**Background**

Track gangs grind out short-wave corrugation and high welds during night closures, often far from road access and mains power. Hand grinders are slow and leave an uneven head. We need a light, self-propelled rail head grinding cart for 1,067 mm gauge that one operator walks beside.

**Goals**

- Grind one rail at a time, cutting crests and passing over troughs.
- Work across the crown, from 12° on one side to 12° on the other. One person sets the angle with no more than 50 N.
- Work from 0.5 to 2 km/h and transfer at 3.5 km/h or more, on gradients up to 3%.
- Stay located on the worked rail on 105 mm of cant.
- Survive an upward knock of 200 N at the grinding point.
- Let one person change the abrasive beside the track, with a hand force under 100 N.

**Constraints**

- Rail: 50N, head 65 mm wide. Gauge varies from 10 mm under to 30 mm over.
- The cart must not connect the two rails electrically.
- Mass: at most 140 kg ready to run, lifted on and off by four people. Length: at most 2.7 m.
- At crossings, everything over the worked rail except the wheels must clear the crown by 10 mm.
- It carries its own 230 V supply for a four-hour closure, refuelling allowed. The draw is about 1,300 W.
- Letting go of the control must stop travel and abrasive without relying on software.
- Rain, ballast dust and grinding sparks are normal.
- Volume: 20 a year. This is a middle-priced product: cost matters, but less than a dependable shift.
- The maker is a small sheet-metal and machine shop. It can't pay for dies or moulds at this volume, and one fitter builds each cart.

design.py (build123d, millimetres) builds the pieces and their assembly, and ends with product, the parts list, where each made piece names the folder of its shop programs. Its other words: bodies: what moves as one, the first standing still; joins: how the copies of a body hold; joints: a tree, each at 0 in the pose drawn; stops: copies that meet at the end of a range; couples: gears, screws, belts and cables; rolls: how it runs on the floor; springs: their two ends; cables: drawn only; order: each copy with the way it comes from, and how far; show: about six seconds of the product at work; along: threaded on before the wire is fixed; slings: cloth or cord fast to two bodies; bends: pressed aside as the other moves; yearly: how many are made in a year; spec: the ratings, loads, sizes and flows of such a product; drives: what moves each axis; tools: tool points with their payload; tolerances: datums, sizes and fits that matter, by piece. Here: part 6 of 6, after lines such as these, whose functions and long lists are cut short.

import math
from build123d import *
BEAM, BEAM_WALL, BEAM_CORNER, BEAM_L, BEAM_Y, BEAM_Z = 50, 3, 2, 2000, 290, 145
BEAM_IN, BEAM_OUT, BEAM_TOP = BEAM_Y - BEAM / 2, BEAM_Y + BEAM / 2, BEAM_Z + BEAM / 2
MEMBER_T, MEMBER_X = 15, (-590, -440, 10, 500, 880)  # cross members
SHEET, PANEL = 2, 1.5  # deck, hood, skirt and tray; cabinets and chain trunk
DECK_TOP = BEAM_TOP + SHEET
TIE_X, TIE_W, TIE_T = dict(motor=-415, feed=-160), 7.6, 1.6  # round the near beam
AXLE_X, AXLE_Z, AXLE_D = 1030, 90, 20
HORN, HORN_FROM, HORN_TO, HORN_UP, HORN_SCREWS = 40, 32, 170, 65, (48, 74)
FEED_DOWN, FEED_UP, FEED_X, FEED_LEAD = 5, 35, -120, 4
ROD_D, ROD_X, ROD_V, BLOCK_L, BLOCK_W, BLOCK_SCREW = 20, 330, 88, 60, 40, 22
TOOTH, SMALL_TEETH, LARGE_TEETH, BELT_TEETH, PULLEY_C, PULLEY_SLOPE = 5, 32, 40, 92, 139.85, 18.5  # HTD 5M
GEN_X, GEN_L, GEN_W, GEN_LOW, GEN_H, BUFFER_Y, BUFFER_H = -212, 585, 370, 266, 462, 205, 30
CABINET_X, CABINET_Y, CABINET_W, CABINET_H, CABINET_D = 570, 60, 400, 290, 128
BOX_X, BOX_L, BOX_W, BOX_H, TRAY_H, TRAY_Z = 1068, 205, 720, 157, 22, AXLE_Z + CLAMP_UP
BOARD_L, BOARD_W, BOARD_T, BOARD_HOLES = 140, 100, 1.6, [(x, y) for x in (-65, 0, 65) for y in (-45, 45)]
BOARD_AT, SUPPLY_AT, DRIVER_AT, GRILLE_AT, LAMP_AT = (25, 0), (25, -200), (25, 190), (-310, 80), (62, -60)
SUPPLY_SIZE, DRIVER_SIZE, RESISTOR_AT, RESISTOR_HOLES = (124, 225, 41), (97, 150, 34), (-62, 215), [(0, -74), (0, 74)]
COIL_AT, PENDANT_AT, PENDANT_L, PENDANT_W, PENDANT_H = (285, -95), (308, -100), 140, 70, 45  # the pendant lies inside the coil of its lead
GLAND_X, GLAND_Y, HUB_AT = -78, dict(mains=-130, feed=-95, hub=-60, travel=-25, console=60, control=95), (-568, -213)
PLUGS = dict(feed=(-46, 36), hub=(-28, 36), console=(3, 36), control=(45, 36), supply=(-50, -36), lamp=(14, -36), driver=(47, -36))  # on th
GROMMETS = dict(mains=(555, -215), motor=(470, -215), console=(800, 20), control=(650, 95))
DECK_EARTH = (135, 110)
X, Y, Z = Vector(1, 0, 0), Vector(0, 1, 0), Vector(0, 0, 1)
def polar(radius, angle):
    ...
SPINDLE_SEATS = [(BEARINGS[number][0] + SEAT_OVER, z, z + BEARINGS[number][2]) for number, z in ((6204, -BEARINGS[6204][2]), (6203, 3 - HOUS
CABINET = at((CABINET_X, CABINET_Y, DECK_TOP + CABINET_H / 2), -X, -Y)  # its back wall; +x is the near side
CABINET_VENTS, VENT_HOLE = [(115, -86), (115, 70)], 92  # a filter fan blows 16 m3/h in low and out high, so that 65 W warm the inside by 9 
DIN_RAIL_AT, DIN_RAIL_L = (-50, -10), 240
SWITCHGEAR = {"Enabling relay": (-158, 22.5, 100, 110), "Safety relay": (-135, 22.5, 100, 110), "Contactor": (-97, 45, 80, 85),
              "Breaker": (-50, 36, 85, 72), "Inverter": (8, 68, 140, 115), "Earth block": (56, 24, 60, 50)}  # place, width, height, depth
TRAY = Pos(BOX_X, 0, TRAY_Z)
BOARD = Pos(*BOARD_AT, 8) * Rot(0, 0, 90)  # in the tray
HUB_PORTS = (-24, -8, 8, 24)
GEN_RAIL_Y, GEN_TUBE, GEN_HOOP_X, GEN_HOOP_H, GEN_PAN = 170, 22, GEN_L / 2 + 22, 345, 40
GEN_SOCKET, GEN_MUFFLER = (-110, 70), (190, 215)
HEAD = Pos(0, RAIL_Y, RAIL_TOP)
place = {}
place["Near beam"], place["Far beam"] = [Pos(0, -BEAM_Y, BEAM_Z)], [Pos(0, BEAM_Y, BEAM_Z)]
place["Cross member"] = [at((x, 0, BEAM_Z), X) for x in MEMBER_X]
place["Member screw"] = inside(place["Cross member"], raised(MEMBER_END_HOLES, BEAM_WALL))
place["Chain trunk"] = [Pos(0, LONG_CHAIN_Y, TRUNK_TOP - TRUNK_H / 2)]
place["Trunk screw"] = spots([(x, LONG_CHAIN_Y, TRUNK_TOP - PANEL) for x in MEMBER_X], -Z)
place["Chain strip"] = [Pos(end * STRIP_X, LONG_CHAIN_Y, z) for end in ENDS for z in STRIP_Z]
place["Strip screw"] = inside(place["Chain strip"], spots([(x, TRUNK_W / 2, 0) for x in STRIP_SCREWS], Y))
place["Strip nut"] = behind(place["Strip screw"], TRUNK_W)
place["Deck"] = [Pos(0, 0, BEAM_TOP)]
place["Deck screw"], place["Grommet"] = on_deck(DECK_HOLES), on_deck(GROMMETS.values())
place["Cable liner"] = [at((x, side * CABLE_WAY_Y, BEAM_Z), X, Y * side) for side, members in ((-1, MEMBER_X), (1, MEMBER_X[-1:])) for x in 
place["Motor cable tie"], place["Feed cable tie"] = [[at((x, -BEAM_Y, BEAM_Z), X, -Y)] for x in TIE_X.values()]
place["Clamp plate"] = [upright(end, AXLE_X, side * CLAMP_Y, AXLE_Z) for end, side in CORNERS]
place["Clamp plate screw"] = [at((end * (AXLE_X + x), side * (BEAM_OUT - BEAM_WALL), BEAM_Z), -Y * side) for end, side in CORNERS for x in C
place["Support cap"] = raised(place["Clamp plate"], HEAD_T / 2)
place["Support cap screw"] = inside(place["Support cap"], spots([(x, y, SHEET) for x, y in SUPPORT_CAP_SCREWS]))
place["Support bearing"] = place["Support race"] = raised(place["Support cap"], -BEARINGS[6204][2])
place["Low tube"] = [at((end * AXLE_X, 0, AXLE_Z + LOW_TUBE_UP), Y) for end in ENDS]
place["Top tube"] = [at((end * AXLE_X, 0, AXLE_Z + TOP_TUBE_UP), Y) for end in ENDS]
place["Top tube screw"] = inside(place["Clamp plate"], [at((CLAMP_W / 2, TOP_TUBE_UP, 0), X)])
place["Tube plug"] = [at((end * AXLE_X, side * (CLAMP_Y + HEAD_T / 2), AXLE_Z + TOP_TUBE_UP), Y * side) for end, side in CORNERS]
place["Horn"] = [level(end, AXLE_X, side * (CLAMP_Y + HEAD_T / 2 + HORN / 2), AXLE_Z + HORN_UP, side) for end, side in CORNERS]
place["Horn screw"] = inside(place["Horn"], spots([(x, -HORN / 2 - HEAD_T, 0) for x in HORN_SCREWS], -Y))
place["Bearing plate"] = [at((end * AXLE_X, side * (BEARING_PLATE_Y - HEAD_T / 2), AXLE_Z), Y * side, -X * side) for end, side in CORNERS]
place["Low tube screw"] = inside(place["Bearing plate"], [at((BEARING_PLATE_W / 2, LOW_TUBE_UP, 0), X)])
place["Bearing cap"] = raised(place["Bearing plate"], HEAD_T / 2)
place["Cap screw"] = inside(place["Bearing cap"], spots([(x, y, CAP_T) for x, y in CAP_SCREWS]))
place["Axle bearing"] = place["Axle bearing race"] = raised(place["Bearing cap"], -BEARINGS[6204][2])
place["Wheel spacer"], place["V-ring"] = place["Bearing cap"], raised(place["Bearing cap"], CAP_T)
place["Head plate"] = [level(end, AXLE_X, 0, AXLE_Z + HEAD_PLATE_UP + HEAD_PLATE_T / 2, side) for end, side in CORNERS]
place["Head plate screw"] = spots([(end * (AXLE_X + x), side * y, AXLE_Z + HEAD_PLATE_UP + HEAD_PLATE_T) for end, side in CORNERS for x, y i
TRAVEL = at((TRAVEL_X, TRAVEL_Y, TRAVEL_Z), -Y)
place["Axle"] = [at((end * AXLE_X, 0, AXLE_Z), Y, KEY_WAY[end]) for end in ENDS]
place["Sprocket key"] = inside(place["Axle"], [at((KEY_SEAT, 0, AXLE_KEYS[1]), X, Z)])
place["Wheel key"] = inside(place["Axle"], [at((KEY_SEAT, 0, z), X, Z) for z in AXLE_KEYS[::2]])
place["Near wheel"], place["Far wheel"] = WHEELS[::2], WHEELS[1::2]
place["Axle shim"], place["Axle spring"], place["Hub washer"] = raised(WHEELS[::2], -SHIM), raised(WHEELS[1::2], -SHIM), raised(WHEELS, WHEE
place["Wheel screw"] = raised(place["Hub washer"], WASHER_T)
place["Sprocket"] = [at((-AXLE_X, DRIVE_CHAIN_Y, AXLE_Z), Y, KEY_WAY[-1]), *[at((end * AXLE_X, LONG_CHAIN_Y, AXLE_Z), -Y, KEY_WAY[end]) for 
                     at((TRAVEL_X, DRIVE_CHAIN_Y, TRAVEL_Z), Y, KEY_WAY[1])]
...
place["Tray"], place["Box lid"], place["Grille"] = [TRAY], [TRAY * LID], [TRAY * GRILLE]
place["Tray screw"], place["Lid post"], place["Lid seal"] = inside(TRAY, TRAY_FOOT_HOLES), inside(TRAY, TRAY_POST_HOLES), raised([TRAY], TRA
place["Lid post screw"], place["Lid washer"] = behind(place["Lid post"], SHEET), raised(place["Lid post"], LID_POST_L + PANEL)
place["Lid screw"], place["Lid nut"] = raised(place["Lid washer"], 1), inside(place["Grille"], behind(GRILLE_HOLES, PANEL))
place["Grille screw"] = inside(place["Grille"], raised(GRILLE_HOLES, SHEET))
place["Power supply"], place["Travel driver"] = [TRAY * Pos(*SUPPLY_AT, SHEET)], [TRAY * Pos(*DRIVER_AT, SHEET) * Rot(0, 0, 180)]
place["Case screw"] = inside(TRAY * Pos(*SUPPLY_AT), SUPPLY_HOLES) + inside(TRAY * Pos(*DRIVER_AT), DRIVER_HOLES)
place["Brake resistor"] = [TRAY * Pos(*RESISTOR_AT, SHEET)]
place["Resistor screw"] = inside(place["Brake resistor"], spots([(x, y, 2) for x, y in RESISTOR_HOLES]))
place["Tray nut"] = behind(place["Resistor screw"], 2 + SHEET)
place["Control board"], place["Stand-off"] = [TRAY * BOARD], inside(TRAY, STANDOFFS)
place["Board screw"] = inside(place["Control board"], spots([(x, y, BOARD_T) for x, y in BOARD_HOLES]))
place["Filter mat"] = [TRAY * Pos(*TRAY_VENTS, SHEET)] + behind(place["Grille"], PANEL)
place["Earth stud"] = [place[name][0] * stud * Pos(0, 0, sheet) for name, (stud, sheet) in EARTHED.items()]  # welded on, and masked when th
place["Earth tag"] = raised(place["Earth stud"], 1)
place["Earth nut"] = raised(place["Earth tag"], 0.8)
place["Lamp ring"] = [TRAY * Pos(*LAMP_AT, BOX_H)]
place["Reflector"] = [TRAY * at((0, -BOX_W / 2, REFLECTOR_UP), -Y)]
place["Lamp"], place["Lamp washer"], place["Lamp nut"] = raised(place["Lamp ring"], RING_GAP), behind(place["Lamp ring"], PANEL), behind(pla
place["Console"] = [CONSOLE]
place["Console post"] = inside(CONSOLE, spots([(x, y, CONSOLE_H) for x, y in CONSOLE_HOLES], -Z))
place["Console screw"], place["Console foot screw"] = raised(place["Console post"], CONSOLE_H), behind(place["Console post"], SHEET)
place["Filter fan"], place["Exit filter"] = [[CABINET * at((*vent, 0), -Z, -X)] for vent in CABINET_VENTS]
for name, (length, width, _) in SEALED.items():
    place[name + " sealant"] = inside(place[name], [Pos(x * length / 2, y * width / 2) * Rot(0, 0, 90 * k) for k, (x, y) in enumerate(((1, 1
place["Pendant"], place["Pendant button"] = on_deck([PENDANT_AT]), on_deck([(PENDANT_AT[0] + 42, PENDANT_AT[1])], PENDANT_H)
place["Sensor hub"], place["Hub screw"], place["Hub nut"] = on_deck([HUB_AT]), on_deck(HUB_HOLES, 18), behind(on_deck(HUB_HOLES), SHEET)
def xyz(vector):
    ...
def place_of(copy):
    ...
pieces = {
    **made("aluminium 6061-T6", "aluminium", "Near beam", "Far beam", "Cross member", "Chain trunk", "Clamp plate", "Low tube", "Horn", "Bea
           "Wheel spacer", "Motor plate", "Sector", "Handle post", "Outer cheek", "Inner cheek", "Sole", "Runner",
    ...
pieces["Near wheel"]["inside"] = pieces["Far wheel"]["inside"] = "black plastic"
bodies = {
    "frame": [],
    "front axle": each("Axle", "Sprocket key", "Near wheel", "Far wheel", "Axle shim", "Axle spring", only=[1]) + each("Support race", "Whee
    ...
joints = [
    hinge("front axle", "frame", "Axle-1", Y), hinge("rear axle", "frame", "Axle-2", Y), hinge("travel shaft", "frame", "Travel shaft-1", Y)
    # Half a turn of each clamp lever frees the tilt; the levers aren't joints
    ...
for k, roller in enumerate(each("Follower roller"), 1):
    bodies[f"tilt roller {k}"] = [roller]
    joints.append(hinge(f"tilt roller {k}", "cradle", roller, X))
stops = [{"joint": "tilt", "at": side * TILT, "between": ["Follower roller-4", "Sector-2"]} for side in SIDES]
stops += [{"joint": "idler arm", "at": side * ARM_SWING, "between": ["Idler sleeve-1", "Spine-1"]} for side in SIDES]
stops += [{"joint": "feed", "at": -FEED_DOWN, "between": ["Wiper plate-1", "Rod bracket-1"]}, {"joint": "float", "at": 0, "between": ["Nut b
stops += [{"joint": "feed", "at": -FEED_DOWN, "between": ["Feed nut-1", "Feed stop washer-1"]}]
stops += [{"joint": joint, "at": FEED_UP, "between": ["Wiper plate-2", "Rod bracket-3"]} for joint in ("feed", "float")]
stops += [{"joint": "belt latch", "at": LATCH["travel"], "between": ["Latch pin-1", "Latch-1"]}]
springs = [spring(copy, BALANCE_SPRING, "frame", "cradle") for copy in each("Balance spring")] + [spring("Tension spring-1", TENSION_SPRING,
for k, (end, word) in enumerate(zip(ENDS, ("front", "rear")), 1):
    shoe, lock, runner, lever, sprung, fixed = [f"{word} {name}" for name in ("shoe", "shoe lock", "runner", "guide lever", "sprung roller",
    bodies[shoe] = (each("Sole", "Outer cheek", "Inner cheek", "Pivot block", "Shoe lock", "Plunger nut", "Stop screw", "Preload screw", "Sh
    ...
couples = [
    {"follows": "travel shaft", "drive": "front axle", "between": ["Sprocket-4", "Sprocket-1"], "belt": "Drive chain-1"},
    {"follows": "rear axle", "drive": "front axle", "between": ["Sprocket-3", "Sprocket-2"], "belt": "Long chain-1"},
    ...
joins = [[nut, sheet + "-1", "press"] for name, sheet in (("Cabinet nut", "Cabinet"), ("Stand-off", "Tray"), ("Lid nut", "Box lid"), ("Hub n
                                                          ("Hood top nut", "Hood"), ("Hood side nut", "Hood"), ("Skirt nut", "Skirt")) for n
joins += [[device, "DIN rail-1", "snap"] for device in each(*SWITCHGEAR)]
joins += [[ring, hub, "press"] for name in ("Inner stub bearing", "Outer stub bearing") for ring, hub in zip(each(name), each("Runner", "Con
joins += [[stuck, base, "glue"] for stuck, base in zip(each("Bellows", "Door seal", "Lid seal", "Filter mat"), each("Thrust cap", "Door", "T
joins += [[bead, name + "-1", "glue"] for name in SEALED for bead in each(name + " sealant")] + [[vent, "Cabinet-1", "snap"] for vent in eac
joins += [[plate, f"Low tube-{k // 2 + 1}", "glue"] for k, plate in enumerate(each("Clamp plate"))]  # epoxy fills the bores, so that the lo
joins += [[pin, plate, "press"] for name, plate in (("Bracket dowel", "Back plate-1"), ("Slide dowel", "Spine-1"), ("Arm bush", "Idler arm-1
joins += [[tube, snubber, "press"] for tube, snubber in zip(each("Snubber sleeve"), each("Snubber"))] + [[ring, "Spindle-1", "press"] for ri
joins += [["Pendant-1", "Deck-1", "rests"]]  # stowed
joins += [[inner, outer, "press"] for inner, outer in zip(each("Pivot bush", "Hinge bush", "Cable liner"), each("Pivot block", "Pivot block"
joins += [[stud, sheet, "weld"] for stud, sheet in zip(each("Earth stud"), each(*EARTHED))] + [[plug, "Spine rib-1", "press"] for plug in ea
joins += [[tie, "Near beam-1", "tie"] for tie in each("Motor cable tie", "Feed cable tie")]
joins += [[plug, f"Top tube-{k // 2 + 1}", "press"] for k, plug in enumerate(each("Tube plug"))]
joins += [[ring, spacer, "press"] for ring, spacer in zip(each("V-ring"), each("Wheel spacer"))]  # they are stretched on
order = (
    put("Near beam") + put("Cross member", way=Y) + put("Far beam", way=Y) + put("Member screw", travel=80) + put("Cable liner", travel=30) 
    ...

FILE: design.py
# ---- Cables
# Mains, 230 V 8.7 A: generator, 3 x 1.5 lead, 10 A residual-current breaker, contactor. The contactor feeds the inverter and, by the mains link, the 24 V supply.
#   Both safety relays and the cabinet's fan hang on the breaker, ahead of the contactor.
#   The lead's earth core ends on the earth block, and the mains link's on the supply. Cabinet, door, tray, lid and deck each have a stud and a lead of their own.
#   A cable is drawn to one terminal only, though its cores go to several
# Stop circuit: all three stop buttons lie in both channels of the safety relay, and the pendant's enabling switch in both of the enabling relay (pendant lead,
#   console cable, board, control cable). Each relay finds a short between its cores or to 24 V. The upper door switch resets the safety relay, through a break contact of the contactor.
#   Two 24 V paths each pass an instant contact of both relays: HELD feeds the travel brake's coil, one torque-off input of the travel driver and the inverter's run input;
#   SAFE feeds the driver's other torque-off input. So a stop button, or letting go, takes the torque off and closes the brake without the processor, whatever the bus does.
#   The processor sees HELD fall and lifts the feed: the nut has no free run, so the belt is off the rail in 0.1 s, and the inverter brakes it in 0.8 s.
#   1.5 s after a stop button, the safety relay's delayed contact drops the contactor, which takes the power from all three drives.
#   1 s after letting go, the enabling relay's delayed contact opens the inverter's torque-off input, so that the belt motor loses its torque whatever the inverter's software does.
# Belt motor, 3 x 230 V 4.2 A (6.3 A peak): inverter, motor cable 4 x 0.75 with a pair for the thermal switch. The lower door switch releases it;
#   the control cable brings the board's run signal, and takes the inverter's current signal back.
# Pendant, on 5 m of lead 12 x 0.25: the operator walks with it. Neither cart nor belt runs unless its enabling switch is held in the middle.
#   Its keys and knob set travel, speed and feed; its display shows tilt, feed, load and distance.
# 24 V, 25 A, of which all peaks together take 17: the supply feeds the travel driver by 2 x 1.5, and the board by 2 x 0.5 through its 5 A fuse. 5 V, 0.5 A: the board's converter.
# Travel motor, 10 A (14 A peak), Hall sensors and brake, 0.4 A: travel driver, travel cable 3 x 1.5 + 7 x 0.25. The board gives speed, direction and an enable that is gated with HELD, and switches the brake.
#   The driver's two-phase encoder output gives the distance. Above 26.5 V its chopper puts up to 210 W of braking power into the resistor.
# Feed motor, 0.9 A (1.8 A peak), and encoder: the board's bridge and counter, feed cable 6 x 0.34.
# Limit switches and inclinometer, 24 V 0.1 A: M12 leads, distributor, hub cable, the board's inputs.
#   Each limit switch is on while the slide may go that way, so a broken lead stops the feed. The top switch zeroes the encoder,
#   whose count gives the depth of cut; the down feed ends at the belt motor's rated current.
# Console switches (they jog the feed, and the travel while the pendant is held, and spring back): console cable, the board's inputs. Lamp, 0.4 A: the board's switch, 2 x 0.25. The supply's fan is its own.

def laid(body, d, *corners):
    """A run of cable through these corners, each bent at a little over three diameters."""
    corners = [Vector(corner) for corner in corners]
    ways = [(b - a).normalized() for a, b in zip(corners, corners[1:])]
    run = [(corners[0], ways[0])]
    for corner, before, after in zip(corners[1:], ways, ways[1:]):
        back = 3.2 * d * math.tan(math.radians(before.get_angle(after)) / 2)
        run += [(corner - before * back, before), (corner + after * back, after)] if back > 0.1 else []
    run.append((corners[-1], ways[-1]))
    return [[body, xyz(point), xyz(way)] for k, (point, way) in enumerate(run) if k == 0 or (point - run[k - 1][0]).length > 0.5]


def cable(d, *runs, finish="black rubber"):
    """Runs are (body, corner, corner, ...); between two runs the cable hangs in a free loop."""
    return {"d": d, "finish": finish, "through": [point for body, *corners in runs for point in laid(body, d, *corners)]}


def point_in(frame, *point):
    return (frame * Pos(*point)).position


def lead(copy, near, far):
    """Two points on a copy's own axis."""
    return [point_in(place_of(copy), 0, 0, z) for z in (near, far)]


def terminal(name, side, row, out):
    """From a terminal on top (row 1) or underneath (row -1) of a piece of switchgear to a corner beyond it."""
    x, width, height, depth = SWITCHGEAR[name]
    return [point_in(CABINET, x + side * width / 4, y, depth - 30) for y in (DIN_RAIL_AT[1] + row * height / 2, out)]


def in_box(x, y, z, high):
    """From a plug or terminal in the white box straight up."""
    return [point_in(TRAY, x, y, z), point_in(TRAY, x, y, high)]


def board_plug(name, high):
    return in_box(*point_in(BOARD, *PLUGS[name], BOARD_T), high)


def supply_terminal(k, high):
    return in_box(SUPPLY_AT[0] + 9.5 * k, SUPPLY_AT[1] + SUPPLY_SIZE[1] / 2 - 8, SHEET + 14, high)


def driver_terminal(k, high):
    return in_box(DRIVER_AT[0] + 9.5 * k, DRIVER_AT[1] - DRIVER_SIZE[1] / 2 + 8, SHEET + 14, high)


def out_of_box(name, high, x):
    """Down through a gland, then forward under the deck as far as x."""
    y = GLAND_Y[name]
    return [(BOX_X + GLAND_X, y, TRAY_Z + high), (BOX_X + GLAND_X, y, BEAM_Z), (x, y, BEAM_Z)]


def up_through(name, high, low=BEAM_Z):
    return [(*GROMMETS[name], low), (*GROMMETS[name], high)]


def hub_port(k, high):
    return [(HUB_AT[0], HUB_AT[1] + HUB_PORTS[k], z) for z in (DECK_TOP + 24, DECK_TOP + high)]


def lead_of_tag(k):
    return [point_in(place["Earth tag"][k - 1], x, 0, z) for x, z in ((16, 2.5), (26, 2.5), (26, 43))]


def along_beam(k, x):
    """A sensor lead from port k of the distributor, through the tie on the near beam, and down over its edge at x."""
    y, z = -BEAM_Y + 4.5 * (k - 2), BEAM_TOP + 2.25
    return [*hub_port(k, 50), (HUB_AT[0] + 45 + 8 * k, y, z), (x, y, z), (x, -BEAM_OUT - 18, z), (x, -BEAM_OUT - 18, LOOP_LOW + 25)]


def under_beam(name, d):
    """Forward through a tie under the near beam."""
    return [(TIE_X[name] + x, -BEAM_Y, BEAM_Z - BEAM / 2 - d / 2) for x in (60, -40)]


LOOP_LOW, LOOP_V = 75, -420  # the head's cables hang down so far behind the cradle, and rise there; each has 60 or more to spare at full tilt and feed
COIL_R, COIL_TURNS, COIL_RISE = 115, 6, 11
OUTLET = Vector(GEN_X + GEN_L / 2 + 50, GEN_SOCKET[0], GEN_LOW + GEN_SOCKET[1])
GLAND_1, GLAND_2, GLAND_3, GLAND_4 = [where.position for where in place["Cabinet gland"]]
MOTOR_SOCKET, FEED_SOCKET = point_in(place["Belt motor"][0], 0, 56, -102), point_in(place["Feed motor"][0], -108, 0, -16.5)
TRAVEL_SOCKET, LEVEL_SOCKET = point_in(TRAVEL, 55, 0, -155), point_in(place["Inclinometer"][0], 60, 13, 16)
LOOP_Y = -250  # the loops beside the cabinet stand out so far

PENDANT_SOCKET = point_in(place["Pendant"][0], -PENDANT_L / 2 - 18, 0, PENDANT_H / 2)

pendant_lead = cable(8, ("frame", *lead("Console gland-1", -30, 70), (600, -180, DECK_TOP + 4), (420, -180, DECK_TOP + 4)),
                     ("frame", PENDANT_SOCKET + Vector(-30, -45, 50), PENDANT_SOCKET - X * 30, PENDANT_SOCKET))
pendant_lead["through"][6:6] = [  # it lies coiled on the deck
    ["frame", xyz(Vector(*COIL_AT, DECK_TOP + 5 + COIL_RISE * k / 8) + Vector(polar(COIL_R + 10 * (k // 8 % 2), -45 * k - 90))), xyz(polar(1, -45 * k - 180))]
    for k in range(8 * COIL_TURNS + 1)]

cables = [
    cable(10, ("frame", OUTLET, OUTLET + X * 60, (400, LOOP_Y - 5, 262), (GLAND_3.X, LOOP_Y - 5, GLAND_3.Z), GLAND_3, GLAND_3 + Y * 40, *terminal("Breaker", 1, -1, -100)[::-1])),
    pendant_lead,
    cable(4, ("frame", *lead("Console gland-1", -30, -95), point_in(place_of("Console switch-1"), -3.5, -8.3, -36))),
    cable(6, ("frame", *terminal("Breaker", 1, 1, 75), *terminal("Contactor", 1, 1, 75)[::-1])),
    cable(4, ("frame", *terminal("Breaker", -1, 1, 95), *terminal("Safety relay", 1, 1, 95)[::-1])),
    cable(4, ("frame", *terminal("Safety relay", 1, -1, -85), *terminal("Contactor", -1, -1, -85)[::-1])),
    cable(4, ("frame", *terminal("Breaker", 0, 1, 128), *terminal("Enabling relay", 1, 1, 128)[::-1])),
    cable(4, ("frame", *terminal("Safety relay", 0, -1, -100), *terminal("Enabling relay", -1, -1, -100)[::-1])),
    cable(4, ("frame", *[point_in(CABINET, SWITCHGEAR[name][0] + x, y, 25) for name, x, y in (("Enabling relay", 0, 40), ("Enabling relay", 0, 78), ("Inverter", -20, 78), ("Inverter", -20, 60))])),
    cable(4, ("frame", *terminal("Breaker", -1, -1, -122), *[point_in(CABINET, CABINET_VENTS[0][0] - VENT_HOLE / 2 - x, -122, 22) for x in (30, 0)])),
    cable(6, ("frame", *terminal("Contactor", 1, -1, -120), *terminal("Inverter", -1, -1, -120)[::-1])),
    cable(4, ("frame", *lead("Stop button-1", -42, -62), *terminal("Safety relay", -1, 1, 60)[::-1])),
    cable(4, ("frame", *lead("Door switch-2", -42, -70), point_in(CABINET, 60, 80, 60), point_in(CABINET, -20, 85, 70), point_in(CABINET, -60, 115, 80), *terminal("Safety relay", 0, 1, 115)[::-1])),
    cable(4, ("frame", *lead("Door switch-1", -42, -62), point_in(CABINET, 90, -110, 85), *terminal("Inverter", 1, -1, -110)[::-1])),
    cable(10, ("frame", *terminal("Inverter", 1, 1, 112), GLAND_1, (GLAND_1.X, LOOP_Y + 15, GLAND_1.Z), *up_through("motor", 250)[::-1], (GROMMETS["motor"][0], GLAND_Y["mains"], BEAM_Z),
               (-200, GLAND_Y["mains"], BEAM_Z), (-240, -215, BEAM_Z), (-280, -255, 110), *under_beam("motor", 10), (-530, -292, LOOP_LOW), (-570, -300, LOOP_LOW - 8), (-590, -335, LOOP_LOW - 10)),
          ("slide", MOTOR_SOCKET + Vector(-75, 0, -50), MOTOR_SOCKET + Vector(-75, 0, 38), MOTOR_SOCKET + Z * 38, MOTOR_SOCKET)),
    cable(10, ("frame", *supply_terminal(-4, 80), *out_of_box("mains", 80, GROMMETS["mains"][0]), *up_through("mains", 250), (GLAND_2.X, LOOP_Y, GLAND_2.Z), GLAND_2, GLAND_2 + Y * 40,
               point_in(CABINET, -111, 112, 45), *terminal("Contactor", -1, 1, 70)[::-1])),
    cable(7, ("frame", *board_plug("control", 60), *out_of_box("control", 60, GROMMETS["control"][0]), (*GROMMETS["control"], GLAND_4.Z), GLAND_4, point_in(CABINET, CABINET_Y - GLAND_Y["control"], 112, 25),
              point_in(CABINET, SWITCHGEAR["Inverter"][0], 90, 25), point_in(CABINET, SWITCHGEAR["Inverter"][0], 60, 25))),

    cable(7, ("frame", *board_plug("console", 60), *out_of_box("console", 60, 840), *up_through("console", 200),  # a loop inside lets the console lift off
               (800, 75, 200), (845, 75, 200), (845, -105, 200), (815, -105, 228), (815, 20, 228), (790, 20, 228), point_in(place_of("Console switch-2"), 3.4, -8.4, -34))),
    cable(4, ("frame", *lead("Console switch-2", -42, -62), *lead("Console switch-1", -62, -42))),
    cable(4, ("frame", *lead("Stop button-2", -42, -70), point_in(place_of("Console switch-1"), 3.5, -8.3, -36))),
    cable(10, ("frame", *driver_terminal(-4, 82), *out_of_box("travel", 82, MEMBER_X[0] - 50), TRAVEL_SOCKET + X * 35, TRAVEL_SOCKET)),
    cable(7, ("frame", *board_plug("feed", 60), *out_of_box("feed", 60, -20), (-45, -115, 159), (-50, -225, 159), (-65, -252, 108), *under_beam("feed", 7), (-255, -295, LOOP_LOW), (-285, -305, LOOP_LOW - 10), (-292, -340, LOOP_LOW - 12)),
          ("cradle", (FEED_SOCKET.X - 35, LOOP_V, 130), (FEED_SOCKET.X - 35, LOOP_V, FEED_SOCKET.Z), FEED_SOCKET - X * 35, FEED_SOCKET)),
    cable(7, ("frame", *board_plug("hub", 60), *out_of_box("hub", 60, HUB_AT[0]), (*HUB_AT, BEAM_Z), (*HUB_AT, DECK_TOP))),
    cable(7, ("frame", *supply_terminal(3, 90), *driver_terminal(3, 90)[::-1])),
    cable(5, ("frame", *supply_terminal(2, 55), *board_plug("supply", 55)[::-1])),
    cable(5, ("frame", *board_plug("driver", 55), *driver_terminal(2, 55)[::-1])),
    cable(5, ("frame", *driver_terminal(4, 45), point_in(TRAY, RESISTOR_AT[0], RESISTOR_AT[1] - 105, 45), *[point_in(TRAY, RESISTOR_AT[0], RESISTOR_AT[1] - y, 14) for y in (105, 65)])),
    cable(4, ("frame", *board_plug("lamp", 110), *[point_in(TRAY, x, y, 110) for x, y in ((80, 190), (30, 190), (30, LAMP_AT[1]))], *lead("Lamp-1", -48, -14))),  # with a loop, so that the lid lifts clear
    *[cable(3, ("frame", *corners), finish="green plastic") for corners in (
        [*lead_of_tag(1), *terminal("Earth block", -1, 1, 60)[::-1]],
        [*terminal("Earth block", -1, -1, -91), point_in(CABINET, SWITCHGEAR["Inverter"][0], -91, 20), *terminal("Inverter", 0, -1, -91)[::-1]],
        [*lead_of_tag(2), *supply_terminal(-2, 45)[::-1]],
        [*lead_of_tag(3), point_in(CABINET, 100, -30, 50), point_in(CABINET, 110, 50, 25), *terminal("Earth block", 1, 1, 45)[::-1]],
        [*lead_of_tag(4), point_in(TRAY, -30, -300, 70), point_in(TRAY, 20, -280, 60), *supply_terminal(-3, 65)[::-1]],
        [*lead_of_tag(5), (GEN_X + GEN_L / 2 - 4, DECK_EARTH[1], GEN_LOW - GEN_PAN / 2)])],
    cable(4.5, ("frame", *along_beam(1, -385)), ("cradle", (-385, LOOP_V, LOOP_LOW + 25), (-385, LOOP_V, LEVEL_SOCKET.Z - 5), LEVEL_SOCKET + X * 20, LEVEL_SOCKET), finish="grey plastic"),
    *[cable(4.5, ("frame", *along_beam(k, x)), ("cradle", (-ROD_X + aside, lead(switch, 0, 64)[1].Y, LOOP_LOW + 15), lead(switch, 0, 64)[1] + X * aside, *lead(switch, 64, 46)[aside == 0:]), finish="grey plastic")
      for k, x, aside, switch in ((2, -360, -30, "Limit switch-2"), (3, -ROD_X, 0, "Limit switch-1"))],
]

PASS = 600

product = {
    "name": "Self-propelled rail head grinding cart",
    "yearly": 20,
    "pieces": pieces, "bodies": bodies, "joins": joins, "joints": joints, "stops": stops, "couples": couples, "springs": springs, "cables": cables, "order": order,
    "slings": [["Bellows-1", "cradle", "slide"]], "bends": [["Abrasive belt-1", "Idler drum-1"], ["Bellows-1", "Feed nut-1"]],
    "rolls": {"along": [1, 0, 0], "wheels": [["front axle", "Near wheel-1", "Far wheel-1"], ["rear axle", "Near wheel-2", "Far wheel-2"]]},  # on the treads, not the flanges
    "drives": [
        {"joint": "front axle", "by": ["Gearhead-1", "Travel shaft-1"], "rated": 10, "peak": 15, "speed": 900, "brake": True},
        {"joint": "feed", "by": ["Feed motor-1", "Feed motor shaft-1"], "rated": 500, "peak": 1000, "speed": FEED_LEAD},
        {"joint": "spindle", "by": ["Belt motor-1", "Belt motor shaft-1"], "rated": 1.85, "peak": 2.75, "speed": 3000 * 6 * LARGE_TEETH / SMALL_TEETH},
    ],
    "tools": [{"on": "Contact tyre-1", "at": xyz(HEAD.position), "payload_kg": 0}],
    "show": [
        {"move": {"feed": 25}, "seconds": 1},
        {"move": {"tilt": 12, "spindle": 720}, "seconds": 0.8},
        {"move": {"feed": 2, "spindle": 1800}, "seconds": 1, "steady": True},
        {"move": {"roll": -PASS, "spindle": 3600}, "seconds": 1.6, "steady": True},
        {"move": {"tilt": -12, "spindle": 4320}, "seconds": 0.8},
        {"move": {"roll": 0, "spindle": 6120}, "seconds": 1.6, "steady": True},
        {"move": {"tilt": 0, "feed": 25}, "seconds": 0.8},
    ],
    "tolerances": {"Spindle": {"features": [{"at": [0, 0, (z0 + z1) / 2], "d": d, "size": "h5", "ra": 0.8} for d, z0, z1 in SPINDLE_SEATS]}},  # that is k5 on the rings' bores
    "spec": {
        "grams": 112000,
        "size": [2 * (AXLE_X + HORN_TO), None, None], "volts": 230, "watts": 1300,
        "work": [{"drive": "feed screw", "by": "motor", "out": "feed", "travel": FEED_DOWN + FEED_UP, "newtons": 200, "rated": 1000}],
        # The belt grinds with a mean of 50 N; 200 N is the knock that the head's structure is built for
        "loads": [{"on": "Contact tyre-1", "newtons": 200, "way": [0, 0, 1], "at": xyz(HEAD.position)}, {"joint": "front axle", "newton_metres": 10}],
    },
}
